We need a six-axis collaborative robot arm for end-of-line palletising. The customer is a contract packer who runs the arms in its own halls, with people walking past, and does its own repairs. Its technicians have hand tools and a hoist, and want a dead axis working again within a shift, without sending the arm away. Plan on 400 arms a year.

It has to carry 20 kg with the centre of the load 120 mm off the tool face. Reach is 1854 mm, from the shoulder axis to the last wrist axis. Speeds are 120°/s on the three big axes and 180°/s on the wrist, with 0.1 mm repeatability. The base should swing at least 300°, because there are pallets on both sides. Keep it under 95 kg. The controller box supplies 48 V DC, 810 W at peak, and 24 V for control. It needs IP54, ISO 10218-1 and the contact limits of ISO/TS 15066, and it must hold its load when the power goes. Cartons and sleeves catch on anything that hangs off an arm, so nothing should. They do add an air hose for the gripper, and its clips need M4 threads on both long arms. People should see the arm's state from any side, and the operator wants two buttons at the tool.

It bolts to their floor pedestals. The top is closed and 270 mm across, with six M10 threads, 20 mm deep, evenly spaced on a 210 mm circle, and two 8 mm dowels on the same circle, midway between bolts and 120° apart. The controller cable therefore has to leave sideways. Grippers fit ISO 9409-1-50-4-M6 and plug in by an eight-pole M12 connector, 24 V at 1.5 A. For making it we have the usual reach: welding, plastic and rubber moulding, grinding, sheet metal, milling, turning, painting, anodising and board assembly, plus forges, extruders, die casters, foundries and drive suppliers nearby.

## Design

**What 20 kg at full stretch does**

The load is farthest out when the wrist is cranked in line with the arm. With 138 mm between the J4 and J6 axes and 240 mm from the J5 axis to the load, its lever from the shoulder is 1000 + 716 + √(138² + 240²) = 1993 mm. That is 20 × 9.81 × 1.993 = 391 N m. The arm's own weight brings the shoulder to about 813 N m and the elbow to about 307. J4 sees about 62: 54 from the load and the rest from J6 and the head.

The hardest case is a stop by brake alone while lowering. I estimate at most 1710 N m at the shoulder and 850 at the elbow, against momentary gear limits of 2033 and 892, still to be tested. Both are over the repeated peaks of 1147 and 484, so the gear's maker must say how many such stops it may take.

**Splitting 1854 mm**

The upper arm gets 1000 mm, the forearm 716 and the wrist 138. Two equal arms of 858 mm would move the wrist and load, 33.8 kg, another 142 mm from the elbow. That adds 47 N m and takes the elbow to 354, against a gear rated at 281. The long upper arm is the better split.

The forearm runs beside the upper arm, so the elbow can fold 160° either way. The elbow's output faces the base, and a cast bend brings the forearm to 28 mm beside the base axis. Facing outward, it would run 422 mm off that axis and tip the base sideways.

**Three joint sizes**

All six joints share one layout: a T-shaped housing with gear, motor, brake, encoders and boards on one hollow axis. Housings are 190, 150 and 115 mm across, used two, one and three times. Using the 150 mm joint in the wrist as well would add about 5.7 kg three times over, or 17.1 × 9.81 × 1.716 = 288 N m at the shoulder. That makes about 1100, far over its gear's average rating.

A planetary gear with 3 arcminutes of play would let the tool wander 1.6 mm at full reach. Strain wave gears have practically none, and their crossed roller bearing also carries the link.

| | J1, J2 | J3 | J4–J6 |
|---|---|---|---|
| Needed, N m | 813 (J2) | 307 | 62 (J4) |
| Gear, average / peak | 819 / 1147 | 281 / 484 | 87 (rated) / 204 |
| Motor × ratio × 0.75 | 840 | 384 | 90 |
| Brake × ratio | 1280 | 640 | 150 |

At 160:1, 120°/s is 3200 rpm at the motor. At 100:1, 180°/s is 3000 rpm.

The catalogue's size 45 gear is 190 mm across and cannot enter a 190 mm housing. I order it with slim rings, 180 across, which ties us to a special part.

**Links that are stiff and closed**

Foot, housings, both arms and the bend are sand cast in A356 and heat treated. A core forms the hollow inside, and flanges, taper and hose pads come in the same piece. A tube with separate ends would add two joints in bending to each link.

The upper arm's slimmest tube section is 139.4 mm across with a 6.5 mm wall. Even the whole 1710 N m there gives 1 710 000 × 69.7 / 6.0 million = 20 MPa. Stiffness and sound casting set the wall, not strength.

Each arm has two pads with three M4 threads. The wall is thicker behind them, so the threads stay blind and let no water in.

**Standing on the pedestal**

The foot is 240 mm across, which puts metal round M10 heads on a 210 circle and stays inside the 270 mm top. Six pockets let the bolts in from above, just outside the 190 mm housing. At 40 N m each bolt clamps with about 20 kN. Friction then holds 6 × 20 000 × 0.15 × 0.105 = 1890 N m against twist. Overturning adds 4 × 1710 / (6 × 0.21) = 5.4 kN to the worst bolt.

A 4 mm plate closes the foot and carries the cable inlet. The controller's cable enters by a port in the rim through a split grommet, is clamped, and ends in a screw-locked M23 plug. A tug never reaches the plug.

**Leads through turning joints**

Two power wires, a control lead and a data lead run from board to board through a tube in each joint. The power wires end at J6's board, and the other two go on to the tool. Rubber bushes grip the leads at both ends of each tube, so they twist only in between. In a large joint that is 194 mm, and 175° of twist asks the outermost lead for 1.2 mm more length, which a slack bow gives. Slip rings would allow endless turning, which nobody asked for.

The tube turns with the output and carries a magnet ring to the rear, where one board reads motor and output angles. At 18 bits a step is 1854 × 2π / 262 144 = 0.04 mm at full reach.

The 48 V rail feeds only the motor bridges. Brakes and gate drivers have a 24 V rail of their own, which the stop circuit cuts, so the brakes close whatever the firmware does. Collisions are sensed from motor current.

**The tool end**

A turned base and flange in 6061 hold a small board. Eight lamps shine through a translucent silicone ring right round the head, and the same ring seals it. The head's four screws sit at the bottom of the flange's dowel holes, so they need no holes of their own in the tool face. Two buttons and the M12 socket sit in the side.

**How the rest is made**

Drive pieces are turned: adapters and motor cups in 6061, shafts in 42CrMo4 and cable tubes in 16MnCr5, ground where seals and bearings run. The large output flanges are C45 steel, the others 7075. Caps are 5052 sheet under turned rings. Gears, frameless motors, brakes, bearings, seals and encoder rings are bought.

**Building and repairing it**

Each drive is built and run in on the bench. Twelve notches in adapter and cup let the gear bolts pass, so the drive bolts to its link as one piece. The housing then slides over and is screwed down from the cap side. A repair reverses this and changes the drive whole. J3's housing is held by nine M6 screws, whose friction takes 9 × 11 670 × 0.15 × 0.0644 = 1015 N m. M5 would hold about 700, and leave an 850 N m stop leaning on the dowel.

The arm closes at two outside flanges, at shoulder and elbow, whose screws hide under silicone collars. The arms' far ends are screwed from inside, so no screw shows there. The price is a driver that reaches nearly 0.8 m down the upper arm.

**Check against the brief**

- **20 kg at 120 mm:** met on brake and peak gear torque, not shown on the shoulder's motor, and missed on the bearings of J1 and J2 (see the end) and as a lasting load at full stretch. The shoulder has under 1 % in hand on its gear's average rating, which starts at full stretch use up, and 3 % on its motor if the 75 % efficiency holds. A bench run at 3200 rpm must show that, or the motor must grow. The elbow is 9 % over its own, so the controller must work out each cycle's mean and refuse one over 281 N m there or 819 at the shoulder.
- **Reach 1854 mm:** met.
- **120 and 180°/s:** not shown on motor speed: the motors' ratings work out at 3140 rpm in J1 and J2 and 2980 in J3, so their maker must confirm 3200 at 48 V or wind them faster. It is missed when the full load is lifted at full stretch, for want of supply power (next line). Even with power enough the shoulder would need about 0.9 s to get there, an estimate.
- **48 V, 810 W:** missed at the extreme. Lifting the full load at full stretch and speed takes 813 × 2.09 / 0.75 = 2.3 kW. Within 810 W the shoulder lifts there at about 40°/s. The controller must hold the draw to that by slowing the arm; is 40°/s enough there, or can the buyer's box give 2.3 kW?
- **Repeatability 0.1 mm:** to be tested.
- **Base swing 300°:** met, 350°. Software alone limits travel; there are no hard stops. That limit must therefore be safety-rated: a second channel has to check each angle and cut the brakes' 24 V. One board reads both angles of a joint, so where that channel gets its own, and how it opens the rail, are still to be worked out.
- **Under 95 kg:** to be checked. It is 85 kg as drawn, and the stronger bearings for J1 and J2, with any wider housings, must keep within the 10 kg left.
- **IP54:** to be tested. The turning seams, the caps and the cable port have seals; the foot's plate has no gasket, and flange sealant closes that joint.
- **ISO 10218-1 and contact limits:** ISO 10218-1 missed for want of the second travel channel, contact limits missed at full speed, the rest to be tested. Motor current is a coarser sense than torque sensors in the joints. At 120°/s the load passes at 1.993 × 2.09 = 4.17 m/s and carries ½ × 20 × 4.17² = 174 J, where the limits allow a chest under 2 J. A safety scanner must slow the arm before anyone is in reach, to a speed found by measuring contact, which costs output. Where it stands among the pallets, and how far it must see, are to be worked out from the hall and the measured stopping distance. The scanner, the second travel channel and the stronger bearings of J1 and J2 are not in the model below, and hold up its release.
- **Holds its load without power:** met, see the brake row.
- **Nothing hanging off, hose threads, light and buttons:** met.
- **Pedestal, tool face and tool plug:** met. The bolts enter the pedestal 17 mm, and the foot has room for dowels up to 14 mm proud, a height the buyer has yet to give. The tool face has four M6 threads on a 50 mm circle, and the plug's contacts take 2 A against 1.5.
- **Axis repaired within a shift:** to be tested. The arm beyond the axis must hang from the hoist while housing and drive are parted; the long driver is needed only to change an arm or its end housing.
- **400 a year:** suits sand casting and turning; not costed.

Two more weak spots. The slim gear's ratings need its maker's word. J1's roller bearing is near its allowed moment at full stretch, and over it at the shoulder's peak torque; J2 has the same bearing, and J1's starts and stops tip it. A brake stop can tip either with up to 1710 N m, so both must give way to bearings allowed that moment, whose size is still to be worked out with the gear's maker. If that takes a housing over 194 mm across, it covers the heads of the pedestal bolts, and the foot must let them in from the side.

design.py (build123d, millimetres) builds the pieces and their assembly, and ends with product, the parts list, where each made piece names the folder of its shop programs. Its other words: bodies: what moves as one, the first standing still; joins: how the copies of a body hold; joints: a tree, each at 0 in the pose drawn; couples: gears, screws, belts and cables; cables: drawn only; order: each copy with the way it comes from, and how far; show: about six seconds of the product at work; stands: false if it is held, hung or bolted down; mounted: what a wall, door or bench holds; yearly: how many are made in a year; spec: the ratings, loads, sizes and flows of such a product; drives: what moves each axis; tools: tool points with their payload. Part 1 of 3:

FILE: design.py
"""Six-axis collaborative arm: 20 kg payload, 1854 mm reach, 48 V."""

import math
from functools import cache
from types import SimpleNamespace
from typing import NamedTuple

from build123d import *


# ---------------------------------------------------------------- axes and pose
SHOULDER_HEIGHT = 215  # J2 over the foot's underside
UPPER_ARM_REACH = 1000  # J2 to J3
FOREARM_REACH = 716  # J3 to J4
WRIST_OFFSET = 166  # J5 beside J1
FLANGE_REACH = 120  # J5 to the tool flange's face
POSE = (3, -2.6, -66.8, -11.2, -91.3, 9)  # each joint's angle from the middle of its travel
TRAVEL = (175, 175, 160, 175, 175, 175)  # to each side; the controller counts J2 and J4 from +85 to -265
SPEED = (120, 120, 120, 180, 180, 180)  # degrees a second
PAYLOAD = 20

# ---------------------------------------------------------------- screws and fits
PITCH = {2.5: 0.45, 3: 0.5, 4: 0.7, 5: 0.8, 6: 1, 8: 1.25, 10: 1.5, 12: 1, 23: 1}  # M12 and M23 are the fine threads of panel parts
CLEARANCE = {2.5: 2.9, 3: 3.4, 4: 4.5, 5: 5.5, 6: 6.6, 8: 9, 10: 11}
CAP_HEAD = {3: (5.5, 2.5), 4: (7, 3), 5: (8.5, 4), 6: (10, 5), 8: (13, 6), 10: (16, 8)}  # ISO 4762: head, key
BUTTON_HEAD = {2.5: (4.7, 1.4, 1.5), 3: (5.7, 1.65, 2), 4: (7.6, 2.2, 2.5)}  # ISO 7380: head, height, key
COUNTERSINK = 2.25  # ISO 10642: times the thread
COUNTERBORE = {3: 6.5, 4: 8, 5: 9.5, 6: 11, 8: 14, 10: 17}
DRILL_POINT = 140
EDGE = 0.5  # lead-in chamfer
EDGE_BREAK = 0.3  # where a faced end meets a casting's skin
PILOT_PLAY = 0.06  # comes off the spigot
CENTRING_PLAY, NOSE_PLAY = 0.02, 0.01  # the pilots that centre the rigid wave generator are finished to H6/h6 and gauged: 0.04 of runout in all
SEAT_GRIP = 0.012  # a bearing's ring on its seat
ROTOR_GRIP, STATOR_GRIP = 0.05, 0.1  # the rotor's seat is ground; the stator goes into the heated cup
GLUE_GAP = 0.05  # round the cable tube, which tilts in it to meet the steady bearing, and under the magnet rings' hubs
STEADY_PLAY = 0.03  # the steady bearing is bonded in an H7 seat, and so keeps its own clearance
PILOT_LENGTH = 3
ROUND, CAST_RADIUS = "round", 2.2  # marks an inside corner of a casting in its outline
BOLTS, FIRST_BOLT = 12, 15  # on every face that carries a link
DOWEL_ANGLE = 97.5
DIAMOND_GRIP = 0.02  # a diamond pin's p6 shank in its reamed hole
DIAMOND_PLAY, DIAMOND_LAND, DIAMOND_FLANK = 0.04, 0.2, 30  # a diamond pin's head under its hole, its lands in shares of the diameter, its flanks' angle

# ---------------------------------------------------------------- what all joints share
SEAM = 0.8  # turning gap
SOFT_SHEET = 1.2  # closed-cell EPDM foam of the cap gasket, squeezed by a third to SEAM
NECK_STEP = 0.25  # a neck's radius under its barrel's
BLEND_SINK, BLEND_DIVE = 0.12, 0.006  # a blend's edges lie just under the skin, and its tips deeper
MARK_D, MARK_DEPTH, MARK_LENGTH = 3, 0.7, 2.5  # zero marks at the seams
CAP_SHEET, CAP_RIM, RING_SKIRT, RING_ROUND = 4, 1.2, 1.2, 2
CAP_SCREWS, FIRST_CAP_SCREW, CAP_SCREW_LENGTH = 4, 45, 10
BOSS_LENGTH = 14
SPOT_DEPTH = 1.6
CUP_FLOOR = 10
CUP_RELIEF = 0.3  # over the adapter's spigot, so that the cup seats on its flange alone
WASHER_GAP, WASHER_FREE, WASHER_WIDTH = 1.5, 3, 2  # the wave washer, fitted and free; each size of joint gives its strip, waves and newtons
SNAP_PLAY, SNAP_LAND = 0.1, 1.2  # in and over the snap ring's groove
KEYWAY_DEPTH, KEYWAY_ANGLE = 1.5, 180  # in the stator's back
SPLINE_SCREWS, SPLINE_THREAD, RACE_THREAD = 16, 13, 8  # as the reducer is sold
SPLINE_DOWEL_ANGLE = 180 / SPLINE_SCREWS
BUSH_LIP, BUSH_LENGTH, BUSH_GRIP, LEAD_GAP = 1, 8, 0.3, 0.5  # the bushes at both ends of a cable tube
RIM_GAP, X_RING_SQUEEZE, X_RING_GROOVE = 0.3, 0.12, 1.25  # the output flange in the skirt, and its seal in shares of the cord
HEAT_BAR, HEAT_BAR_FOOT, HEAT_BAR_SCREW, HEAT_BAR_SINK = (98, 10, 18), 8, (3, 20), 3.5
TRANSISTOR_H, BRIDGE_PAD, BRIDGE_PAD_SQUEEZE, HEAT_PAD = 2.3, 1, 0.2, 3
FLEX_WALL = 0.6
BOARD, BOARD_HOLE, SPACER, PILLAR_FLATS, PILLAR_STUD = 1.6, 3.2, 6, 5.5, 6
READER_ROOM, READER_GAP, RING_WIDTH = 7, 1.4, 8  # brake to encoder board; that board to the magnet rings; their two tracks
PILLARS, BRAKE_SCREWS, FIRST_PILLAR = 3, 3, 90
CAM_SCREWS, NOSE = 4, 6
TRACK_ROUND, ROTOR_RELIEF = 1, 0.2  # where the shaft enters its seal from the back (DIN 3760); off the shaft behind the rotor's seat
FLANGE_SCREWS, CUP_SCREW = 3, (3, 10)  # they hold a drive together until it is bolted in
BRIM, DOWEL_EAR = 3, 5  # the flexspline's flange; the ear that has the web's dowel
MOTOR_LEAD_ANGLE, BRAKE_PLUG_ANGLE, ENCODER_PLUG_ANGLE = 270, 24, 68
DRIVE_PLUG_INSET, READER_PLUG_INSET = 10.4, 4.5  # from the boards' edge
LEAD_NOTCH, LEAD_NOTCH_ANGLE = (5, 7, 2), 46  # depth, width and corner; the leads of brake and encoder rise in it, clear of the housing's web
THIN_LEAD, BUS_LEAD, LEAD_BEND = 2, 2.6, 3.1  # control, brake and encoder leads; the bus; a bend's radius in diameters
SMALL_PLUG = 7.3  # height of a mated signal plug
LANES = {"control": -1, "minus": -1, "plus": 1, "bus": 1}  # the harness lies in a row, with the two power wires in the middle
LEAD_SQUEEZE = 0.1  # the share by which a bush's holes are under their leads
WEB_END = PILOT_LENGTH + 2  # the housing's web ends this far inside the neck's face
TIE_MOUNT, TIE_SCREW, TIE_STRAP, TIE_HEAD = (14, 10, 2.5), (3, 8), (3.6, 1), 4.5  # tongue, width and wall; a strap's width and thickness

# Boards and their plugs: J1 to J3 share one set, J4 to J6 the other
# The power plugs lie flat (XT60 and XT30), and are placed by the mated pair's solder cups; the motor's plug hangs under the board.
ARM_BOARDS = SimpleNamespace(
    name="Arm", d=118, drive_hole=24, encoder_hole=40, encoder_flat=47.5, pillar_circle=104, motor_track=38.7, output_track=28.8,
    power_pitch=7.2, power_axis=4.2, power_length=31, neck_power=(50, 0), tube_power=(-44, 17), power_loop=(-14, 36),
    bus_in=(20, 13), bus_out=(21, 22), tube_control=(6, 19), neck_control=(32, 14), control_plug=9.8,
    phase_pitch=8, motor_plug=(26, 9, 12), motor_plug_at=52.5, bridge_pitch=25, bridge_row=-26)
WRIST_BOARDS = SimpleNamespace(
    name="Wrist", d=86, drive_hole=15, encoder_hole=25, encoder_flat=33.5, pillar_circle=76, motor_track=28.8, output_track=18.4,
    power_pitch=5, power_axis=2.6, power_length=22, neck_power=(38, 0), tube_power=(-31, 10), power_loop=(-14, 20),
    bus_in=(18, 11), bus_out=(19, 20), tube_control=(21.5, -10.5), neck_control=(33, -10.5), control_plug=8.1,
    phase_pitch=3.5, motor_plug=(13, 6.5, 9), motor_plug_at=37, bridge_pitch=14.5, bridge_row=-22)


class Dowel(NamedTuple):
    d: float
    length: float
    circle: float
    depth: float  # in the piece that it is pressed into

    @property
    def pin(self):
        """As a diamond pin: diameter and length, of the whole and of its shank."""
        return self.d, self.length, self.d, self.depth


class Size(SimpleNamespace):
    """One size of joint. Z runs from the turning seam to the cap, X points along the neck."""

    __hash__ = object.__hash__

    def __init__(self, **sizes):
        super().__init__(**sizes)
        self.r, self.bore = self.d / 2, self.d - 2 * self.wall
        self.z_spline = self.flange_t + self.race_h
        self.z_adapter = self.z_spline + self.spline_h
        self.z_cup = self.z_adapter + self.adapter_t
        self.z_spigot = self.z_cup + self.cup_pilot_h
        self.z_web = self.z_cup + self.cup_flange_t
        self.z_web_top = self.z_web + self.web_t
        self.web_dowel_depth = (self.web_dowel[1] - self.cup_flange_t) / 2
        self.z_cam = self.z_spline + 0.5
        self.z_shaft = self.z_adapter - 1
        self.z_lip = self.z_adapter + self.seal[2]
        self.z_front = self.z_lip + self.lip_t
        self.z_rotor = self.z_front + self.front[2]
        self.z_boss = self.z_rotor + self.snap_ring[2] + SNAP_PLAY + SNAP_LAND
        self.z_stator = self.z_spigot + 1.5
        self.z_stack = self.z_stator + self.winding
        self.z_stack_top = self.z_stack + self.stack
        self.z_rear = self.z_stack_top + self.winding + 1.5
        self.z_steady = self.z_rear - 2.5 - self.steady[2]
        self.z_seat = self.z_steady - self.seat_gap
        self.z_brake = self.z_rear + CUP_FLOOR
        self.z_rings = self.z_brake + self.brake_h
        self.z_reader = self.z_rings + READER_ROOM
        self.z_drive = self.z_reader + BOARD + SPACER
        self.z_cap = self.length + SEAM
        self.z_top = self.z_cap + CAP_SHEET


# The large gear has the teeth, cam and length of the catalogue's size 45. Its brim, races and spline ring are ordered slim, as gear makers supply them
# for robot joints: 180 across in place of 190, with the sections and rollers of size 40.
# The first line of each size is its outside
LARGE = Size(
    name="Large", d=190, length=221, neck_at=112, neck=113, crotch=13, cap_d=158, cap_circle=173, cap_screw=3,
    stock=3.2, wall=7, skirt=182, neck_t=20, web_t=11, boss_d=11, lane=78, x_ring=2.62, tie_rise=22, tie_lead=4,
    screw=6, pilot=140, neck_pilot=140, dowel=Dowel(8, 24, 166, 9), link_circle=174, link_screw=6,
    gear="size 45, 160:1, hat type in slim rings to order", ratio=160, rated=819, peak=1147, gear_grams=(310, 2280, 1810, 980, 1220), gear_d=180, gear_circle=168, gear_bolt=60, gear_pilot=152,
    flange_t=8.5, flange_screw=(3, 16), race_h=37.5, race_split=148, spline_d=147, spline_h=19, spline_circle=134, spline_screw=35, spline_dowel=(8, 28, 6), pitch_d=114,
    o_ring=(119, 2), cam_bore=46, cam_circle=62, cam_screw=(3, 22), seal=(70, 78, 5), lip_t=2, shoulder=58,
    tube=(30, 26), tube_seal=(30, 40, 4), shaft_bore=35, front=(55, 72, 9), rear=(45, 58, 7), steady=(30, 37, 4), bearings=(6811, 6809, 6706), washer=(0.7, 4, 80),
    rotor_seat=50, seat_gap=14, flats=41.5, ring_seat=41, adapter_t=10, cup_pilot=148, cup_pilot_h=2, cup_d=140, cup_flange_t=6, first_ear=0, notch_swing=3.5,
    web_circle=160, web_screw=(8, 30), cup_ears=(2, 8), web_dowel=(8, 22), snap_ring=(73.8, 2.8, 2), key_screw=(3, 5), lead=5, bow=8, flange_metal="steel C45",
    stator_d=132, stator_bore=86, stack=52, winding=11, motor="2.3 kW 7 N m", motor_grams=(4000, 1300), phase_d=5, phase_at=52.5, motor_slot_at=52.5,
    brake_d=96, brake_h=21, brake_circle=86, brake_screw=(4, 30), brake="8 N m, 24 V 12 W", brake_grams=(950, 110), boards=ARM_BOARDS)
MEDIUM = Size(
    name="Medium", d=150, length=175, neck_at=93, neck=85, crotch=9, cap_d=122, cap_circle=135, cap_screw=3,
    stock=2.8, wall=5, skirt=143, neck_t=18, web_t=8, boss_d=10, lane=65.5, x_ring=1.78, tie_rise=22, tie_lead=4,
    screw=5, pilot=112, neck_pilot=90, dowel=Dowel(6, 20, 130, 7), link_circle=108, link_screw=6,
    gear="SHG-32-160-2SH", ratio=160, rated=281, peak=484, gear_grams=(190, 1020, 1150, 430, 310), gear_d=142, gear_circle=132, gear_bolt=45, gear_pilot=112,
    flange_t=8, flange_screw=(3, 16), race_h=28, race_split=119, spline_d=110, spline_h=14, spline_circle=100, spline_screw=30, spline_dowel=(6, 22, 4), pitch_d=82,
    o_ring=(86, 2), cam_bore=36, cam_circle=47, cam_screw=(3, 16), seal=(55, 63, 5), lip_t=2, shoulder=43,
    tube=(25, 21), tube_seal=(25, 33, 4), shaft_bore=27.5, front=(40, 52, 7), rear=(35, 47, 7), steady=(25, 32, 4), bearings=(6808, 6807, 6705), washer=(0.5, 4, 60),
    rotor_seat=38, seat_gap=9, flats=32, ring_seat=31.5, adapter_t=9, cup_pilot=114, cup_pilot_h=2, cup_d=118, cup_flange_t=5, first_ear=-6, notch_swing=3.5,
    web_circle=128.8, web_screw=(6, 25), cup_ears=(2, 8), web_dowel=(6, 18), snap_ring=(53.5, 2.3, 1.5), key_screw=(2.5, 4), lead=2.6, bow=6, flange_metal="aluminium 7075-T6",
    stator_d=112, stator_bore=70, stack=20, winding=8, motor="1 kW 3.2 N m", motor_grams=(1250, 340), phase_d=3.2, phase_at=50.5, motor_slot_at=48.5,
    brake_d=96, brake_h=18, brake_circle=86, brake_screw=(4, 25), brake="4 N m, 24 V 10 W", brake_grams=(800, 90), boards=ARM_BOARDS)
SMALL = Size(
    name="Small", d=115, length=135, neck_at=74, neck=64, crotch=3, cap_d=90, cap_circle=101, cap_screw=2.5,
    stock=2.4, wall=4.5, skirt=110.8, neck_t=15, web_t=7, boss_d=9, lane=48, x_ring=1.5, tie_rise=16, tie_lead=2.6,
    screw=4, pilot=72, neck_pilot=72, dowel=Dowel(4, 18, 100, 5), link_circle=82, link_screw=4,
    gear="SHG-25-100-2SH", ratio=100, rated=87, peak=204, gear_grams=(90, 470, 530, 200, 150), gear_d=110, gear_circle=102, gear_bolt=40, gear_pilot=88,
    flange_t=7.5, flange_screw=(3, 16), race_h=23.5, race_split=91, spline_d=85, spline_h=10, spline_circle=77, spline_screw=25, spline_dowel=(4, 16, 3), pitch_d=62,
    o_ring=(65, 1.5), cam_bore=29, cam_circle=36, cam_screw=(3, 12), seal=(42, 52, 4), lip_t=1.5, shoulder=32,
    tube=(17, 14), tube_seal=(17, 25, 4), shaft_bore=19.5, front=(30, 42, 7), rear=(25, 37, 7), steady=(17, 23, 4), bearings=(6806, 6805, 6703), washer=(0.4, 3, 20),
    rotor_seat=28, seat_gap=7, flats=22.6, ring_seat=22.4, adapter_t=7, cup_pilot=86.5, cup_pilot_h=2, cup_d=89, cup_flange_t=4.5, first_ear=-6, notch_swing=5.5,
    web_circle=97, web_screw=(4, 20), cup_ears=(2, 8, 11), web_dowel=(5, 12), snap_ring=(43.2, 2.3, 1.5), key_screw=(2.5, 4), lead=2.6, bow=2.7, flange_metal="aluminium 7075-T6",
    stator_d=84, stator_bore=52, stack=14, winding=6, motor="0.38 kW 1.2 N m", motor_grams=(470, 130), phase_d=1.8, phase_at=37, motor_slot_at=36.5,
    brake_d=66, brake_h=13, brake_circle=58, brake_screw=(3, 20), brake="1.5 N m, 24 V 6 W", brake_grams=(270, 35), boards=WRIST_BOARDS)
SIZES = (LARGE, LARGE, MEDIUM, SMALL, SMALL, SMALL)

# ---------------------------------------------------------------- foot
FOOT_D, FOOT_RIM, FOOT_CONE = 240, 24, 83
FOOT_HEIGHT = SHOULDER_HEIGHT - LARGE.neck_at
FOOT_DRAFT = 0.5
FOOT_ROOM = ((91, 0), (85, 77, ROUND), (67, 84))  # radius and height inside
PLATE_T = 4
FLOOR_CIRCLE, FLOOR_BOLTS, FIRST_FLOOR_BOLT = 210, 6, 30
FLOOR_BOLT = (10, FOOT_RIM + PLATE_T)  # an M10x45 that goes 17 into the stand; it is drawn down to the mounting face only
FLOOR_DOWEL, FLOOR_DOWEL_ANGLES = 8, (120, 240)
PLATE_SCREWS, FIRST_PLATE_SCREW, PLATE_SCREW = 3, 60, (4, 12)
POCKET_AT, POCKET_R, POCKET_DRAFT, POCKET_SPOT = 126.4, 30, 1.2, 1.6
PORT_WIDTH, PORT_HEIGHT = 16, 15
CABLE_D, CABLE_Z, CABLE_END = 12.5, 7.5, 119  # the controller's cable leaves by the port; it is drawn only as far as the rim
GROMMET_FROM, GROMMET_LENGTH, GROMMET_SQUEEZE = 104, 12, 0.3
CLAMP_AT, CLAMP, CLAMP_BORE, CLAMP_PITCH, CLAMP_SCREW = 76, (12, 32, 16.5), 11.5, 22, (3, 20)
BRACKET_AT, BRACKET_LEG, BRACKET_WALL, BRACKET_WIDTH, BRACKET_PITCH = -44, 40, 3, 40, 28  # a length of angle
CONNECTOR_Z, CONNECTOR_THREAD, CONNECTOR_BODY, CONNECTOR_FRONT, CONNECTOR_REAR = 18, 23, 20, 21, 12  # M23 x 1 flange socket
CONNECTOR_FLANGE, CONNECTOR_PITCH, CONNECTOR_SCREW = (28, 3), 22.6, (3, 6)
PLUG_NUT, PLUG_BODY, PLUG_ENGAGED = (27, 22), (24, 38), 10  # diameter and length
EARTH_ANGLE, EARTH_HEIGHT, EARTH_SPOT, EARTH_SCREW = 16, 8, 1.5, (4, 8)

# ---------------------------------------------------------------- links: z runs from the root face; a station is (radius, z)
BEND_RADIUS, BEND_RUN = 100, 115  # elbow bend: J3 to the forearm's root face
BEND_R = MEDIUM.r - NECK_STEP
BEND_RISE = LARGE.neck + LARGE.neck_at - MEDIUM.neck_at - (WRIST_OFFSET - SMALL.neck_at - SMALL.neck)
BEND_WALL, BEND_FLANGE = 6, 17
LINK_SHOULDER, SEAT_STOCK = 1.75, 1.6  # round the root screws' seat, and over the top screws'
PAD_LENGTH, PAD_WIDTH, PAD_RISE, PAD_SLOPE, PAD_PITCH, PAD_THREAD = 70, 26, 1.5, 1.6, 15, 4
LEAD_SLACK = 45  # the leads wave this far to each side in the upper arm, so that they can be tied before it is screwed down
COLLAR_WALL, COLLAR_STRETCH = 2.6, 0.021  # its lip is made that much under the link
UPPER_ARM = SimpleNamespace(
    length=UPPER_ARM_REACH - LARGE.neck - MEDIUM.neck, root=(78.2, 13), waist=(69.7, 702), flare=(71.2, 747), band=(74.75, 778),
    pads=(188, 518), pad_side=1, collar_d=190, collar_rim=16, collar_h=37,
    wall=6.5, flange_t=9, pilot=LARGE.neck_pilot, circle=LARGE.link_circle, screw=(6, 20), dowel=LARGE.dowel._replace(length=14),
    top=MEDIUM, top_t=14, top_screw=(6, 25), top_dowel=Dowel(4, 10, 110, 5), pad_wall=10, pad_depth=6)
FOREARM = SimpleNamespace(
    length=FOREARM_REACH - BEND_RUN - SMALL.neck, root=(60.7, 11), waist=(53.2, 405), flare=(54.2, 470), band=(57.25, 527),
    pads=(122, 395), pad_side=-1, collar_d=150, collar_rim=13, collar_h=32,
    wall=4.5, flange_t=7, pilot=112, circle=136, screw=(5, 16), dowel=Dowel(4, 10, 122, 5),
    top=SMALL, top_t=11, top_screw=(4, 18), top_dowel=SMALL.dowel._replace(length=10), pad_wall=8.2, pad_depth=4.5)

# ---------------------------------------------------------------- tool head: z runs from J6's seam, the tool is below
HEAD_D, HEAD_LENGTH = 113, FLANGE_REACH - SMALL.neck_at
HEAD_BASE_T, LIGHT_H, LIGHT_BORE = 13, 3.5, 107
LIGHT_SQUEEZE = 0.5  # the soft light ring seals the head
HEAD_RECESS, HEAD_BASE_BORE, HEAD_ROOM, HEAD_ROOM_Z, HEAD_ISLAND_Z = 2, 40, 88, -35, -28
HEAD_TURN = -15  # the flange's holes against the gear bolts
HEAD_SCREW, HEAD_SCREW_SINK = (3, 30), 10.5  # at the bottom of each dowel hole, so that the head opens from the tool's side
HEAD_SCREW_HOLE, HEAD_SCREW_SEAT = 3.2, 5.9  # ISO 273 fine: the shank keeps the screw's head off a seat that must stay under the dowel hole's size
POST_D, POST_HOLE = 9, 10  # round each head screw, and in the tool board
HEAD_CIRCLE, HEAD_DOWEL_ANGLE, HEAD_DOWEL = 97.5, 45, (5, 16)  # the dowel takes J6's torque
LAMPS, FIRST_LAMP, LAMP_SLOT = 8, 22.5, 10
BOSS_D, BOSS_H, TOOL_RECESS, TOOL_RECESS_DEPTH = 63, 7, 31.5, 6.2  # ISO 9409-1-50-4-M6
BOSS_FILLET, HEAD_ROUND = 1.5, 1.5
TOOL_CIRCLE, TOOL_THREAD, TOOL_THREAD_DEPTH, TOOL_DOWEL, TOOL_DOWEL_DEPTH = 50, 6, 12.5, 6, 6
PANEL_Z, PANEL_THREAD = -27.5, 12
BUTTON_ANGLES, BUTTON_RECESS = (180, 270), (15, 4)
SOCKET_ANGLE, SOCKET_RECESS = 90, (19, 7.5)
TOOL_HOLES, FIRST_TOOL_DOWEL = 4, 45
TOOL_BOARD_D, TOOL_BOARD_CIRCLE, TOOL_BOARD_SCREW, TOOL_BOARD_GAP = 86, 77, (3, 8), 1
TOOL_PLUGS, TOOL_PLUG_AXIS = {"control": (22, 5.5), "bus": (22, -5.5)}, 2.5  # where J6's leads end
PANEL_LOOP, PANEL_SWEEP = 35, 75  # the leads of buttons and socket run this far round the head, so that the flange can be held aside
HEAD_JOINT_Z = HEAD_RECESS - HEAD_BASE_T
TOOL_BOARD_Z = HEAD_JOINT_Z - TOOL_BOARD_GAP


# ================================================================ features
class Holes(NamedTuple):
    """Like holes in one face, whose normal points out of the metal."""

    name: str
    kind: str  # drill, tap, ream or spot
    d: float
    depth: float
    face: Plane
    spots: list
    through: bool = False
    seat: tuple = ()  # counterbore: diameter, depth
    sink: float = 0  # countersink's diameter


def polar(radius, angle):
    return radius * math.cos(math.radians(angle)), radius * math.sin(math.radians(angle))


def circle_of(diameter, count, first=0):
    return [polar(diameter / 2, first + 360 * k / count) for k in range(count)]


def top_at(z):
    return Plane.XY.offset(z)


def underside_at(z):
    """A face that looks down; its Y is the piece's -Y."""
    return Plane((0, 0, z), x_dir=(1, 0, 0), z_dir=(0, 0, -1))


def side_at(radius, angle, z):
    return Plane((*polar(radius, angle), z), x_dir=(0, 0, 1), z_dir=(*polar(1, angle), 0))


def mirrored(spots):
    return [(x, -y) for x, y in spots]


def chamfered(outline):
    """The corners (r, z) of an outline; a third number chamfers that corner."""
    corners = []
    for k, (r, z, *size) in enumerate(outline):
        size = [] if size == [ROUND] else size
        for other in (outline[k - 1], outline[(k + 1) % len(outline)]) if size else ():
            share = size[0] / math.dist((r, z), other[:2])
            corners.append((r + (other[0] - r) * share, z + (other[1] - z) * share))
        corners += [] if size else [(r, z)]
    return corners


def half_section(outline):
    with BuildSketch(Plane.XZ, mode=Mode.PRIVATE) as section:
        Polygon(*chamfered(outline), align=None)
        for corner in (point[:2] for point in outline if point[-1] is ROUND):
            fillet(section.vertices().sort_by_distance(corner)[0], CAST_RADIUS)
    return section.sketch


def annulus(bore, outside, z0, z1, edge=0.0):
    edges = (edge,) if edge else ()
    return [(bore / 2, z0, *edges), (outside / 2, z0, *edges), (outside / 2, z1, *edges), (bore / 2, z1, *edges)]


def pilot_drill(holes):
    """Diameter and full depth of the drill that goes before the tap or reamer."""
    if holes.kind == "tap":
        return round(round((holes.d - PITCH[holes.d]) / 0.05) * 0.05, 2), holes.depth + 2 * PITCH[holes.d]
    return (holes.d - 0.2, holes.depth + 0.55) if holes.kind == "ream" else (holes.d, holes.depth)


def hole_outline(holes):
    r, (core, drilled), above = holes.d / 2, pilot_drill(holes), CAST_RADIUS if holes.kind == "spot" else 1
    if holes.seat:
        mouth = [(holes.seat[0] / 2, above), (holes.seat[0] / 2, -holes.seat[1]), (r, -holes.seat[1])]
    else:
        mouth = [(holes.sink / 2, above), (holes.sink / 2, 0), (r, r - holes.sink / 2)] if holes.sink else [(r, above)]
    if holes.through or holes.kind == "spot":
        return [(0, above), *mouth, (r, -holes.depth), (0, -holes.depth)]
    point = core / 2 / math.tan(math.radians(DRILL_POINT / 2))
    step = [] if holes.kind == "drill" else [(core / 2, -holes.depth), (core / 2, -drilled)]
    return [(0, above), *mouth, (r, -holes.depth), *step, (0, -drilled - point)]


def drilled(patterns):
    """The metal that these holes take away."""
    cuts = []
    for holes in patterns:
        cutter = Solid.revolve(half_section(hole_outline(holes)).face(), 360, Axis.Z)
        cuts += [holes.face.location * Pos(x, y) * cutter for x, y in holes.spots]
    return cuts


def turned(outline, patterns=()):
    """A piece of one half section, with its holes."""
    with BuildPart() as piece:
        revolve(half_section(outline), Axis.Z)
        if patterns:
            add(drilled(patterns), mode=Mode.SUBTRACT)
    return piece.part


def thread_depth(d, engaged):
    return math.ceil(2 * (engaged + 1.6 * PITCH[d])) / 2


def reamed(name, d, depth, face, spots, through=False):
    return Holes(name, "ream", d, depth, face, spots, through, sink=d + 0.6)


def dowel_spot(dowel):
    return [polar(dowel.circle / 2, DOWEL_ANGLE)]


def dowel_hole(face, dowel):
    return reamed("dowel hole", dowel.d, dowel.depth, face, dowel_spot(dowel))


def dowel_socket(face, dowel):
    """The hole in the piece that is put onto the dowel."""
    return reamed("dowel hole", dowel.d, dowel.length - dowel.depth, face, mirrored(dowel_spot(dowel)))


def gear_bolt_threads(s, face):
    """What an output flange is bolted to."""
    depth = thread_depth(s.screw, s.gear_bolt - s.z_spline)
    return [Holes("gear bolt threads", "tap", s.screw, depth, face, circle_of(s.gear_circle, BOLTS, FIRST_BOLT)), dowel_hole(face, s.dowel)]


def pilot_bore(d, depth):
    """The recess that takes a spigot, below a face at z = 0."""
    return [(0, 1), (d / 2 + EDGE, 1), (d / 2 + EDGE, 0), (d / 2, -EDGE), (d / 2, -depth), (0, -depth)]


def edge_break(r):
    """What comes off the outer edge of a round face at z = 0."""
    return [(r - EDGE_BREAK - 1, 1), (r + 1, 1), (r + 1, -EDGE_BREAK - 1)]


# ================================================================ joint housing
def neck_face(s):
    return Plane((s.neck, 0, s.neck_at), x_dir=(0, 0, 1), z_dir=(1, 0, 0))


def blend(s, side):
    """The teardrop between barrel and neck: tight in the crotch, broad on the flanks."""
    sections = []
    for angle in range(-80, 81, 8):
        cos, sin = polar(1, angle)
        ball, sink = s.crotch + 0.55 * s.r * sin**2, BLEND_SINK + BLEND_DIVE * s.r * (angle / 80) ** 8
        x, y = polar(s.r + ball, angle)
        z = side * math.sqrt((s.r - NECK_STEP + ball) ** 2 - y**2)
        centre, off_barrel, off_neck = Vector(x, y, s.neck_at + z), Vector(cos, sin, 0), Vector(0, y, z).normalized()
        between = (off_barrel + off_neck).normalized()
        a, middle, b = (centre - way * (ball + sink) for way in (off_barrel, between, off_neck))
        inner = (a + b) / 2 - between * ((a - b).length / 2 + 2)
        sections.append(Wire([Edge.make_three_point_arc(a, middle, b), Edge.make_line(b, inner), Edge.make_line(inner, a)]))
    return Solid.make_loft(sections)


@cache
def housing_skin(s, stock=0.0):
    with BuildPart() as skin:
        with Locations((0, 0, s.neck_at)):
            Cylinder(s.r, 2 * s.length, rotation=(0, 0, 180))
        with BuildSketch(neck_face(s).offset(s.r)):
            Circle(s.r - NECK_STEP)
        extrude(amount=-s.neck - s.r)
        add(blend(s, 1))
        add(blend(s, -1))
        for face in (underside_at(SEAM), top_at(s.length), neck_face(s)):
            split(bisect_by=face.offset(stock), keep=Keep.BOTTOM)
    return skin.part


def housing_bore(s, stock=0.0, past=1.0):
    """Skirt, web and electronics room; stock is left on the faces that are bored."""
    skirt, web = s.skirt / 2 - stock, s.cup_d / 2 + 0.5 - stock
    front, rear = s.z_web - stock, s.z_web_top + SPOT_DEPTH
    return [(0, -past), (skirt, -past), (skirt, front, *[ROUND] * bool(stock)), (web, front, *[EDGE] * (not stock)), (web, rear), (s.bore / 2, rear, ROUND), (s.bore / 2, s.length + past), (0, s.length + past)]


@cache
def housing_room(s, stock=0.0, past=1.0):
    """All that is hollow in a housing."""
    # the web runs on across the neck as cast, to just under the pilot
    with BuildPart() as web:
        with BuildSketch(top_at(s.z_web - s.stock)):
            Rectangle(2 * (s.neck - WEB_END), s.d)
        extrude(amount=s.stock + s.web_t + SPOT_DEPTH)
    with BuildPart() as neck:
        with BuildSketch(neck_face(s).offset(-s.neck_t)):
            Circle(s.bore / 2 - 1.5)
        extrude(amount=s.neck_t - s.neck)
        fillet(neck.edges().sort_by(Axis.X)[-1], 3)
        add(web.part, mode=Mode.SUBTRACT)
        fillet([edge for edge in neck.faces().filter_by(Plane.XY).edges() if edge.center().X > 1], CAST_RADIUS)
        with BuildSketch(neck_face(s).offset(past)):
            Circle(s.neck_pilot / 2 - 3)
        extrude(amount=-past - s.neck_t - 8)
        add(web.part, mode=Mode.SUBTRACT)
    with BuildPart() as room:
        revolve(half_section(housing_bore(s, stock, past)), Axis.Z)
        with Locations(*[(x, y, s.length - BOSS_LENGTH) for x, y in cap_spots(s)]):
            Cylinder(s.boss_d / 2, BOSS_LENGTH + (stock or past), align=(Align.CENTER, Align.CENTER, Align.MIN), mode=Mode.SUBTRACT)
        add(neck.part)
    return room.part


def cap_spots(s):
    return circle_of(s.cap_circle, CAP_SCREWS, FIRST_CAP_SCREW)


def ear_spots(s, circle, ears):
    """Adapter and cup have twelve ears; the notches between them let the gear bolts in."""
    return [polar(circle / 2, s.first_ear + 360 * n / BOLTS) for n in ears]


def web_spots(s):
    return ear_spots(s, s.web_circle, [n for n in range(BOLTS) if n not in (DOWEL_EAR, *s.cup_ears)])


def web_dowel_spot(s):
    return ear_spots(s, s.web_circle, [DOWEL_EAR])


def cup_screw_spots(s):
    return ear_spots(s, s.gear_circle - 2, s.cup_ears)


def tie_face(s):
    """The web's end, under the leads; a neck that carries a link has a tie mount there."""
    return side_at(s.neck - WEB_END, 0, s.neck_at - s.tie_lead / 2 - s.tie_rise)


def neck_threads(s, threads):
    """Splits them into the blind ones and those near the crotch, which come out in the barrel."""
    def wall(spot, side):
        barrel = (s.skirt if s.neck_at + spot[0] < s.z_web else s.bore) / 2
        return s.neck - math.sqrt(max(0, barrel**2 - (abs(spot[1]) + side * threads.d / 2) ** 2))

    through = [spot for spot in threads.spots if wall(spot, -1) < pilot_drill(threads)[1] + 1.5]
    blind = threads._replace(spots=[spot for spot in threads.spots if spot not in through])
    return [blind, threads._replace(spots=through, through=True, depth=math.ceil(max(wall(spot, 1) for spot in through)))] if through else [blind]


def housing_holes(s):
    """By the side from which they are cut."""
    face, web = neck_face(s), s.web_t + SPOT_DEPTH
    link = FOREARM if s is SMALL else UPPER_ARM
    engaged = link.screw[1] - link.flange_t if s is LARGE else link.top_screw[1] - link.top_t
    neck = [Holes("link screw threads", "tap", s.link_screw, thread_depth(s.link_screw, engaged), face, circle_of(s.link_circle, BOLTS))]
    neck += [dowel_hole(face, UPPER_ARM.top_dowel)] if s is MEDIUM else gear_bolt_threads(s, face)
    neck = [part for holes in neck for part in (neck_threads(s, holes) if holes.kind == "tap" else [holes])]
    return dict(
        front=[Holes("web screw holes", "drill", CLEARANCE[s.web_screw[0]], web, underside_at(s.z_web), mirrored(web_spots(s)), True),
               Holes("room for the cup screws' heads", "spot", COUNTERBORE[CUP_SCREW[0]], CUP_SCREW[0] + EDGE, underside_at(s.z_web), mirrored(cup_screw_spots(s))),
               Holes("dowel hole", "ream", s.web_dowel[0], s.web_dowel_depth + 0.2, underside_at(s.z_web), mirrored(web_dowel_spot(s)))],
        rear=[Holes("web screw seats", "spot", COUNTERBORE[s.web_screw[0]], SPOT_DEPTH, top_at(s.z_web + web), web_spots(s)),
              Holes("cap screw threads", "tap", s.cap_screw, 9, top_at(s.length), cap_spots(s))],
        neck=[*neck, Holes("tie mount's thread", "tap", TIE_SCREW[0], thread_depth(TIE_SCREW[0], TIE_SCREW[1] - TIE_MOUNT[2]), tie_face(s), [(0, 0)])],
        marks=[Holes("zero mark", "spot", MARK_D, MARK_LENGTH, underside_at(SEAM), [polar(s.r + MARK_D / 2 - MARK_DEPTH, 180)]),
               Holes("zero marks", "spot", MARK_D, MARK_LENGTH, face, circle_of(s.d + MARK_D - 2 * (MARK_DEPTH + NECK_STEP), 2, 90))])


def make_housing(s):
    with BuildPart() as housing:
        add(housing_skin(s))
        add(housing_room(s), mode=Mode.SUBTRACT)
        revolve(half_section([(0, 0), (s.skirt / 2 + EDGE + SEAM, 0), (s.skirt / 2 - 1, SEAM + EDGE + 1), (0, SEAM + EDGE + 1)]), Axis.Z, mode=Mode.SUBTRACT)
        with Locations(underside_at(SEAM), top_at(s.length)):
            add(turned(edge_break(s.r)), mode=Mode.SUBTRACT)
        with Locations(neck_face(s)):
            add(turned(pilot_bore(s.neck_pilot, PILOT_LENGTH + 1)), mode=Mode.SUBTRACT)
            add(turned(edge_break(s.r - NECK_STEP)), mode=Mode.SUBTRACT)
        for patterns in housing_holes(s).values():
            add(drilled(patterns), mode=Mode.SUBTRACT)
    return housing.part


# ================================================================ cap
def cap_outline(s):
    rim = s.r - EDGE - RING_SKIRT - 0.2
    return [(0, s.z_cap), (rim, s.z_cap), (rim, s.z_cap + CAP_RIM), (s.cap_d / 2 - 0.2, s.z_cap + CAP_RIM), (s.cap_d / 2 - 0.2, s.z_top, 0.3), (0, s.z_top)]


def make_cap(s):
    return turned(cap_outline(s), [Holes("screw holes", "drill", 4, CAP_RIM, top_at(s.z_cap + CAP_RIM), cap_spots(s), True)])


def cap_ring_outline(s):
    outside, skirt, under = s.r - EDGE, s.r - EDGE - RING_SKIRT, s.z_cap + CAP_RIM
    return [(s.cap_d / 2, under, 0.3), (skirt, under), (skirt, s.length), (outside, s.length), (outside, s.z_top), (s.cap_d / 2, s.z_top, 0.3)]


def cap_screw_sink(s):
    return BUTTON_HEAD[s.cap_screw][1] + 0.1


def cap_ring_holes(s):
    seat = (BUTTON_HEAD[s.cap_screw][0] + 0.8, cap_screw_sink(s))
    return [Holes("screw holes", "drill", CLEARANCE[s.cap_screw], CAP_SHEET - CAP_RIM, top_at(s.z_top), cap_spots(s), True, seat)]


def make_cap_ring(s):
    with BuildPart() as ring:
        revolve(half_section(cap_ring_outline(s)), Axis.Z)
        fillet(ring.edges().filter_by(GeomType.CIRCLE).group_by(Axis.Z)[-1].sort_by(SortBy.RADIUS)[-1], RING_ROUND)
        add(drilled(cap_ring_holes(s)), mode=Mode.SUBTRACT)
    return ring.part


def gasket_sizes(s):
    """Bore, outside and screw holes."""
    return s.cap_circle - 10, s.d - 2 * (EDGE + RING_SKIRT) - 1, 3.5


def make_cap_gasket(s):
    bore, outside, hole = gasket_sizes(s)
    with BuildPart() as gasket:
        with BuildSketch():
            Circle(outside / 2)
            Circle(bore / 2, mode=Mode.SUBTRACT)
            with Locations(*cap_spots(s)):
                Circle(hole / 2, mode=Mode.SUBTRACT)
        extrude(amount=SOFT_SHEET)
    return gasket.part


# ================================================================ turned pieces of the drive
GEAR_PILOT_H = 1.5


def output_flange_outline(s):
    seat, spigot, rim, pilot = (s.tube[0] - 1) / 2, (s.pilot - PILOT_PLAY) / 2, s.skirt / 2 - RIM_GAP, (s.gear_pilot - PILOT_PLAY) / 2
    top = s.flange_t + GEAR_PILOT_H
    return [(seat, -PILOT_LENGTH, EDGE), (spigot, -PILOT_LENGTH, EDGE), (spigot, 0), (rim, 0, 0.3), (rim, s.flange_t, EDGE), (pilot, s.flange_t), (pilot, top, EDGE), (seat, top, 0.3)]


def seam_groove(s):
    """The seam seal's groove in the flange's rim: diameter, width and the z of its middle."""
    return round(s.skirt - 2 * (1 - X_RING_SQUEEZE) * s.x_ring, 1), round(X_RING_GROOVE * s.x_ring, 1), s.flange_t / 2 + EDGE


def flange_screw_spots(s):
    return circle_of(s.gear_circle - 2, FLANGE_SCREWS)


def output_flange_holes(s):
    face, d = underside_at(0), s.flange_screw[0]
    return [Holes("gear bolt holes", "drill", CLEARANCE[s.screw], s.flange_t, face, circle_of(s.gear_circle, BOLTS, FIRST_BOLT), True),
            Holes("flange screw holes", "drill", CLEARANCE[d], s.flange_t, face, mirrored(flange_screw_spots(s)), True, sink=COUNTERSINK * d),
            dowel_socket(face, s.dowel)._replace(depth=s.flange_t, through=True)]


def make_output_flange(s):
    groove, width, z = seam_groove(s)
    with BuildPart() as flange:
        revolve(half_section(output_flange_outline(s)), Axis.Z)
        revolve(half_section(annulus(groove, s.skirt, z - width / 2, z + width / 2)), Axis.Z, mode=Mode.SUBTRACT)
        add(drilled(output_flange_holes(s)), mode=Mode.SUBTRACT)
    return flange.part


def cable_tube_outline(s, stock=0.0):
    """It keeps the leads off the motor shaft, and brings the output's angle to the encoder. It is ground for the seal and the steady bearing."""
    outside, bore, seat = (s.tube[0] - CENTRING_PLAY) / 2 + stock, s.tube[1] / 2, (s.tube[0] - 1 - GLUE_GAP) / 2
    shoulder, ring, end = s.flange_t + GEAR_PILOT_H, s.z_rings + 2.8, s.z_rings + 10
    return [(bore, -PILOT_LENGTH, 0.3), (seat, -PILOT_LENGTH, 0.3), (seat, shoulder), (outside, shoulder), (outside, ring, 0.2 + stock), (seat, ring), (seat, end, 0.3), (bore, end, 0.3)]


def make_cable_tube(s):
    return turned(cable_tube_outline(s))


def shaft_steps(s):
    """Diameter and end of each step, and whether it is ground: nose in the cam, flange and seal track, shoulder, front bearing, rotor, relief, rear bearing, brake, magnet ring.

    The rotor slides freely over the relief, and its seat ends so far from the steady bearing that the press fit does not narrow the bore there.
    """
    return [(s.cam_bore - NOSE_PLAY, s.z_shaft, True), (s.seal[0], s.z_lip - 0.5, True), (s.shoulder, s.z_front, False), (s.front[0] + SEAT_GRIP, s.z_rotor, True),
            (s.rotor_seat + ROTOR_GRIP, s.z_seat, True), (s.rotor_seat - ROTOR_RELIEF, s.z_rear, False),
            (s.rear[0] + SEAT_GRIP, s.z_rear + s.rear[2] + 1, True), (s.rear[0] - 1, s.z_rings - 5, False), (s.ring_seat - GLUE_GAP, s.z_rings + 2, False)]


def motor_shaft_outline(s, stock=0.0):
    """Stock is left on the seats that are ground. The steady bearing passes a relieved bore on the way to its seat."""
    nose, seal, way, seat = s.z_shaft - NOSE, s.tube_seal[1] / 2, s.steady[1] / 2 + 0.2, (s.steady[1] + STEADY_PLAY) / 2
    outline = [(s.shaft_bore / 2, s.z_steady + s.steady[2]), (seat, s.z_steady + s.steady[2]), (seat, s.z_steady), (way, s.z_steady - 1),
               (way, nose + s.tube_seal[2]), (seal, nose + s.tube_seal[2]), (seal, nose, 0.3)]
    z = nose
    for k, (d, end, ground) in enumerate(shaft_steps(s)):
        r, edge = d / 2 + stock * ground, 0.3 + stock * ground
        # a flat cone leads the rotor from the relief onto its seat
        outline, z = outline + [(r, z + (z == s.z_seat)) if k else (r, z, edge), (r, end, edge) if k and end != s.z_seat else (r, end)], end
    return outline + [(s.shaft_bore / 2, z, 0.3)]


def cam_spots(s):
    return circle_of(s.cam_circle, CAM_SCREWS, 45)


def motor_shaft_holes(s):
    return [Holes("cam screw threads", "tap", s.cam_screw[0], shaft_steps(s)[1][1] - s.z_shaft, underside_at(s.z_shaft), cam_spots(s), True)]


def make_motor_shaft(s):
    with BuildPart() as shaft:
        revolve(half_section(motor_shaft_outline(s)), Axis.Z)
        fillet(shaft.edges().filter_by(GeomType.CIRCLE).filter_by_position(Axis.Z, s.z_shaft - 0.1, s.z_shaft + 0.1).sort_by(SortBy.RADIUS)[-1], TRACK_ROUND)
        add(drilled(motor_shaft_holes(s)), mode=Mode.SUBTRACT)
        # two flats drive the brake's disc
        with BuildSketch(top_at(s.z_brake)):
            Rectangle(s.rear[0] + 4, s.rear[0] + 4)
            Rectangle(s.flats, s.rear[0] + 4, mode=Mode.SUBTRACT)
        extrude(amount=s.brake_h, mode=Mode.SUBTRACT)
    return shaft.part


def motor_adapter_outline(s):
    """The seal goes in from the gear's side and the front bearing from the motor's, each against the lip between them."""
    rim, lip, boss = (s.skirt - 2 * PILOT_PLAY) / 2, s.z_adapter - PILOT_LENGTH, s.front[1] / 2 + 3
    spigot, seal, seat = (s.cup_pilot - CENTRING_PLAY) / 2, s.seal[1] / 2, (s.front[1] - SEAT_GRIP) / 2
    return [(seal, s.z_adapter, EDGE), (s.spline_d / 2, s.z_adapter), (s.spline_d / 2, lip, EDGE), (rim, lip, EDGE),
            (rim, s.z_cup, EDGE), (spigot, s.z_cup), (spigot, s.z_spigot, EDGE), (boss, s.z_spigot), (boss, s.z_boss, EDGE),
            (seat, s.z_boss, 0.3), (seat, s.z_front), (seat - 2, s.z_front), (seat - 2, s.z_lip), (seal, s.z_lip)]


def notch_sizes(s):
    """Floor, width and corner radius of a notch; a gear bolt passes with the output a few degrees to either side."""
    (x, y), corner = polar(s.gear_circle / 2, s.notch_swing), CAP_HEAD[s.screw][0] / 2 + 0.5
    return round(x - corner, 1), round(2 * (y + corner), 1), corner


def notch_angles(s):
    return [s.first_ear + 360 * (n + 0.5) / BOLTS for n in range(BOLTS)]


def notches(s):
    floor, width, corner = notch_sizes(s)
    with BuildSketch(top_at(s.z_spline), mode=Mode.PRIVATE) as notched:
        with PolarLocations(floor, BOLTS, notch_angles(s)[0]):
            RectangleRounded(width, width, corner, align=(Align.MIN, Align.CENTER))
    return notched.sketch


def spline_spots(s):
    return circle_of(s.spline_circle, SPLINE_SCREWS)


def spline_dowel_spot(s):
    return [polar(s.spline_circle / 2, SPLINE_DOWEL_ANGLE)]

def motor_adapter_holes(s):
    seat, through = (COUNTERBORE[s.screw], s.screw + EDGE), s.adapter_t + PILOT_LENGTH
    return [Holes("spline screw holes", "drill", CLEARANCE[s.screw], s.z_spigot - s.z_adapter, top_at(s.z_spigot), spline_spots(s), True, seat),
            Holes("web screw threads", "tap", s.web_screw[0], through, top_at(s.z_cup), web_spots(s), True),
            Holes("cup screw threads", "tap", CUP_SCREW[0], thread_depth(CUP_SCREW[0], CUP_SCREW[1] - s.cup_flange_t), top_at(s.z_cup), cup_screw_spots(s)),
            reamed("dowel hole", s.web_dowel[0], s.web_dowel_depth, top_at(s.z_cup), web_dowel_spot(s)),
            reamed("spline dowel hole", s.spline_dowel[2], s.z_spigot - s.z_adapter, top_at(s.z_spigot), spline_dowel_spot(s), True)]


def make_motor_adapter(s):
    groove, _, thickness = s.snap_ring
    with BuildPart() as adapter:
        revolve(half_section(motor_adapter_outline(s)), Axis.Z)
        # a snap ring keeps the front bearing on its shoulder against the wave generator's thrust
        revolve(half_section(annulus(s.front[1] - 1, groove, s.z_rotor, s.z_rotor + thickness + SNAP_PLAY)), Axis.Z, mode=Mode.SUBTRACT)
        extrude(notches(s), amount=s.z_web - s.z_spline, mode=Mode.SUBTRACT)
        add(drilled(motor_adapter_holes(s)), mode=Mode.SUBTRACT)
    return adapter.part


def motor_cup_outline(s):
    rim, seat, room, rear = s.skirt / 2 - 0.2, (s.stator_d - STATOR_GRIP) / 2, s.stator_d / 2 - 1.2, (s.rear[1] + SEAT_GRIP) / 2
    lip, step = s.z_rear + s.rear[2] + WASHER_GAP, s.z_spigot + CUP_RELIEF
    return [(rear - 2.5, lip), (rear, lip), (rear, s.z_rear, EDGE), (room, s.z_rear), (room, s.z_stack_top), (seat, s.z_stack_top), (seat, step, 0.3),
            (s.cup_pilot / 2, step), (s.cup_pilot / 2, s.z_cup, EDGE), (rim, s.z_cup, EDGE), (rim, s.z_web, EDGE),
            (s.cup_d / 2, s.z_web), (s.cup_d / 2, s.z_brake, 1), (rear - 2.5, s.z_brake, 0.3)]


def pillar_spots(b):
    return circle_of(b.pillar_circle, PILLARS, FIRST_PILLAR)


def brake_spots(s):
    return circle_of(s.brake_circle, BRAKE_SCREWS, FIRST_PILLAR)


def phase_spots(b, radius):
    """The motor's three leads, side by side."""
    (x, y), (dx, dy) = polar(radius, MOTOR_LEAD_ANGLE), polar(b.phase_pitch, MOTOR_LEAD_ANGLE + 90)
    return [(x + k * dx, y + k * dy) for k in (-1, 0, 1)]


def motor_slot(s):
    """Middle, length and width of the slot in the cup's floor, which the motor's oval plug passes."""
    return polar(s.motor_slot_at, MOTOR_LEAD_ANGLE), s.boards.motor_plug[0] + 2, s.boards.motor_plug[1] + 1


def key_face(s, radius):
    return side_at(radius, KEYWAY_ANGLE, s.z_stack + s.stack / 2)


def motor_cup_holes(s):
    """A set screw in the stator's keyway takes its torque when the hot cup lets go."""
    b, rear, flange = s.boards, top_at(s.z_brake), underside_at(s.z_cup)
    return dict(
        front=[Holes("web screw holes", "drill", CLEARANCE[s.web_screw[0]], s.cup_flange_t, flange, mirrored(web_spots(s)), True),
               Holes("cup screw holes", "drill", CLEARANCE[CUP_SCREW[0]], s.cup_flange_t, flange, mirrored(cup_screw_spots(s)), True),
               reamed("dowel hole", s.web_dowel[0], s.cup_flange_t, flange, mirrored(web_dowel_spot(s)), True)],
        rear=[Holes("brake screw threads", "tap", s.brake_screw[0], CUP_FLOOR, rear, brake_spots(s), True),
              Holes("pillar threads", "tap", 3, CUP_FLOOR, rear, pillar_spots(b), True)],
        side=[Holes("key screw thread", "tap", s.key_screw[0], (s.cup_d - s.stator_d) / 2 + 0.5, key_face(s, s.cup_d / 2), [(0, 0)], True)])


def make_motor_cup(s):
    middle, length, width = motor_slot(s)
    with BuildPart() as cup:
        revolve(half_section(motor_cup_outline(s)), Axis.Z)
        extrude(notches(s), amount=s.z_web - s.z_spline, mode=Mode.SUBTRACT)
        with BuildSketch(top_at(s.z_rear)):
            with Locations(middle):
                SlotOverall(length, width)
        extrude(amount=CUP_FLOOR, mode=Mode.SUBTRACT)
        add(drilled(sum(motor_cup_holes(s).values(), [])), mode=Mode.SUBTRACT)
    return cup.part


# ================================================================ boards
def ring_board(outside, hole, screws, posts=(), flat=None, notch=None):
    with BuildPart() as board:
        with BuildSketch():
            Circle(outside / 2)
            Circle(hole / 2, mode=Mode.SUBTRACT)
            for spots, d in ((screws, BOARD_HOLE), (posts, POST_HOLE)):
                if spots:
                    with Locations(*spots):
                        Circle(d / 2, mode=Mode.SUBTRACT)
            if flat:
                with Locations((0, flat)):
                    Rectangle(outside, outside, align=(Align.CENTER, Align.MIN), mode=Mode.SUBTRACT)
            if notch:
                depth, width, corner = LEAD_NOTCH
                with PolarLocations(outside / 2, 1, notch):
                    RectangleRounded(2 * depth, width, corner, mode=Mode.SUBTRACT)
        extrude(amount=BOARD)
    return board.part


def make_drive_board(b):
    return ring_board(b.d, b.drive_hole, pillar_spots(b), notch=LEAD_NOTCH_ANGLE)


def make_encoder_board(b):
    """It is fitted face down, over the magnet rings; the motor's plug passes its flat."""
    return ring_board(b.d, b.encoder_hole, mirrored(pillar_spots(b)), flat=b.encoder_flat, notch=-LEAD_NOTCH_ANGLE)


def make_tool_board():
    """It is screwed face down under the head base, and the flange's posts pass through it."""
    return ring_board(TOOL_BOARD_D, WRIST_BOARDS.drive_hole, mirrored(tool_board_spots()), mirrored(head_spots()))


def edge_plug(b, angle):
    """Where a thin lead that rises through a drive board's notch turns down into its socket."""
    return polar(b.d / 2 - DRIVE_PLUG_INSET, angle)


def reader_plug(b):
    return polar(b.d / 2 - READER_PLUG_INSET, ENCODER_PLUG_ANGLE)


def heat_bar_arch():
    """Length and height of the room for the transistors and their pad."""
    return HEAT_BAR[0] - 2 * HEAT_BAR_FOOT, TRANSISTOR_H + BRIDGE_PAD - BRIDGE_PAD_SQUEEZE


def heat_bar_holes():
    d, spots = HEAT_BAR_SCREW[0], [(x, 0) for x, _ in pillar_spots(LARGE.boards)[1:]]
    return [Holes("screw holes", "drill", CLEARANCE[d], HEAT_BAR[2], top_at(HEAT_BAR[2]), spots, True, (CAP_HEAD[d][0] + 0.5, HEAT_BAR_SINK))]


def make_heat_bar():
    """Two pillars' screws hold it over the six transistors, and a soft pad passes their heat on to the cap, which may go on any way round."""
    length, height = heat_bar_arch()
    with BuildPart() as bar:
        Box(*HEAT_BAR, align=(Align.CENTER, Align.CENTER, Align.MIN))
        with BuildSketch():
            Rectangle(length, HEAT_BAR[1])
        extrude(amount=height, mode=Mode.SUBTRACT)
        add(drilled(heat_bar_holes()), mode=Mode.SUBTRACT)
    return bar.part


# ================================================================ foot
def foot_outline():
    top, (mouth, belly, throat) = LARGE.r, FOOT_ROOM
    return [mouth, (FOOT_D / 2, 0), (FOOT_D / 2 - FOOT_DRAFT, FOOT_RIM), (top + FOOT_DRAFT / 2, FOOT_CONE), (top - FOOT_DRAFT / 2, FOOT_HEIGHT, EDGE_BREAK),
            (throat[0], FOOT_HEIGHT), throat, belly]


def port_arch(width, height):
    with BuildSketch(Plane.YZ, mode=Mode.PRIVATE) as arch:
        with BuildLine():
            Polyline((-width / 2, height - width / 2), (-width / 2, 0), (width / 2, 0), (width / 2, height - width / 2))
            ThreePointArc((width / 2, height - width / 2), (0, height), (-width / 2, height - width / 2))
        make_face()
    return arch.sketch


def pocketed(outline):
    """The foot's body, with a scalloped pocket for each floor bolt."""
    floor, top = FOOT_RIM + POCKET_SPOT, FOOT_CONE + 4
    pocket = turned([(0, floor), (POCKET_R, floor, ROUND), (POCKET_R + POCKET_DRAFT, top), (0, top)])
    with BuildPart() as body:
        revolve(half_section(outline), Axis.Z)
        with PolarLocations(POCKET_AT, FLOOR_BOLTS, FIRST_FLOOR_BOLT):
            add(pocket, mode=Mode.SUBTRACT)
    return body.part


def floor_spots():
    return circle_of(FLOOR_CIRCLE, FLOOR_BOLTS, FIRST_FLOOR_BOLT)


def floor_dowel_spots():
    return [polar(FLOOR_CIRCLE / 2, angle) for angle in FLOOR_DOWEL_ANGLES]


def plate_spots():
    return circle_of(FLOOR_CIRCLE, PLATE_SCREWS, FIRST_PLATE_SCREW)


EARTH_FACE = side_at(FOOT_D / 2, EARTH_ANGLE, EARTH_HEIGHT)


def foot_holes():
    under, d = underside_at(0), FLOOR_BOLT[0]
    return dict(
        top=[*gear_bolt_threads(LARGE, top_at(FOOT_HEIGHT)), Holes("floor bolt seats", "spot", COUNTERBORE[d], POCKET_SPOT, top_at(FOOT_RIM + POCKET_SPOT), floor_spots())],
        under=[Holes("floor bolt holes", "drill", CLEARANCE[d], FOOT_RIM + POCKET_SPOT, under, floor_spots(), True),
               reamed("floor dowel holes", FLOOR_DOWEL, 10, under, floor_dowel_spots()),
               Holes("plate screw threads", "tap", PLATE_SCREW[0], 10, under, plate_spots())],
        rim=[Holes("earthing point", "tap", EARTH_SCREW[0], 11, EARTH_FACE, [(0, 0)], False, (10, EARTH_SPOT))])


def make_foot():
    with BuildPart() as foot:
        add(pocketed(foot_outline()))
        extrude(port_arch(PORT_WIDTH, PORT_HEIGHT), amount=FOOT_D / 2 + 1, dir=(1, 0, 0), mode=Mode.SUBTRACT)
        with Locations(top_at(FOOT_HEIGHT)):
            add(turned(pilot_bore(LARGE.pilot, PILOT_LENGTH + 1)), mode=Mode.SUBTRACT)
        add(drilled(sum(foot_holes().values(), [])), mode=Mode.SUBTRACT)
    return foot.part


def clamp_spots():
    return [(CLAMP_AT, side * CLAMP_PITCH / 2) for side in (1, -1)]


def bracket_spots():
    return [(BRACKET_AT - BRACKET_LEG / 2, side * BRACKET_PITCH / 2) for side in (1, -1)]


def connector_spots():
    return [(x * CONNECTOR_PITCH / 2, y * CONNECTOR_PITCH / 2) for x in (1, -1) for y in (1, -1)]


def bracket_holes():
    d, face = CONNECTOR_SCREW[0], side_at(0, 180, CONNECTOR_Z)
    return [Holes("connector's hole", "drill", CONNECTOR_BODY + 0.5, BRACKET_WALL, face, [(0, 0)], True),
            Holes("connector threads", "tap", d, BRACKET_WALL, face, connector_spots(), True),
            Holes("screw holes", "drill", CLEARANCE[d], BRACKET_WALL, underside_at(0), [(BRACKET_AT - x, y) for x, y in bracket_spots()], True)]


def make_connector_bracket():
    """It stands on the foot plate, with the socket facing the port."""
    with BuildPart() as bracket:
        with BuildSketch(Plane.XZ):
            Rectangle(BRACKET_LEG, BRACKET_WALL, align=Align.MIN)
            Rectangle(BRACKET_WALL, BRACKET_LEG, align=Align.MIN)
        extrude(amount=BRACKET_WIDTH / 2, both=True)
        add(drilled(bracket_holes()), mode=Mode.SUBTRACT)
    return bracket.part


def foot_plate_holes():
    under = underside_at(0)
    return dict(
        cut=[Holes("floor bolt holes", "drill", CLEARANCE[FLOOR_BOLT[0]], PLATE_T, under, floor_spots(), True),
             Holes("floor dowel holes", "drill", FLOOR_DOWEL + 0.5, PLATE_T, under, floor_dowel_spots(), True)],
        drilled=[Holes("plate screw holes", "drill", CLEARANCE[PLATE_SCREW[0]], PLATE_T, under, plate_spots(), True, sink=COUNTERSINK * PLATE_SCREW[0]),
                 Holes("threads for bracket and clamp", "tap", CONNECTOR_SCREW[0], PLATE_T, under, bracket_spots() + clamp_spots(), True)])


def make_foot_plate():
    with BuildPart() as plate:
        with BuildSketch():
            Circle(FOOT_D / 2)
        extrude(amount=PLATE_T)
        add(drilled(sum(foot_plate_holes().values(), [])), mode=Mode.SUBTRACT)
    return plate.part


# ================================================================ upper arm, forearm, elbow bend and collars
def link_radius(link, z):
    (r0, z0), (r1, z1) = link.root, link.waist
    return r0 + (r1 - r0) * (z - z0) / (z1 - z0)


def link_flange_radius(link):
    return link.collar_d / 2 - COLLAR_WALL


def link_ends(link):
    """The turned ends, from the axis out: the root's spigot, flange and screw seat; the top's spigot and face."""
    rim, root, top, seat = link_flange_radius(link), (link.pilot - PILOT_PLAY) / 2, (link.top.neck_pilot - PILOT_PLAY) / 2, link.root[0] + LINK_SHOULDER
    low, high, t = -PILOT_LENGTH, link.length + PILOT_LENGTH, link.flange_t
    return ([(0, low), (root - EDGE, low), (root, low + EDGE), (root, 0), (rim, 0), (rim, t), (seat, t), (seat, link.root[1] - LINK_SHOULDER)],
            [(0, high), (top - EDGE, high), (top, high - EDGE), (top, link.length), (link.band[0], link.length)])
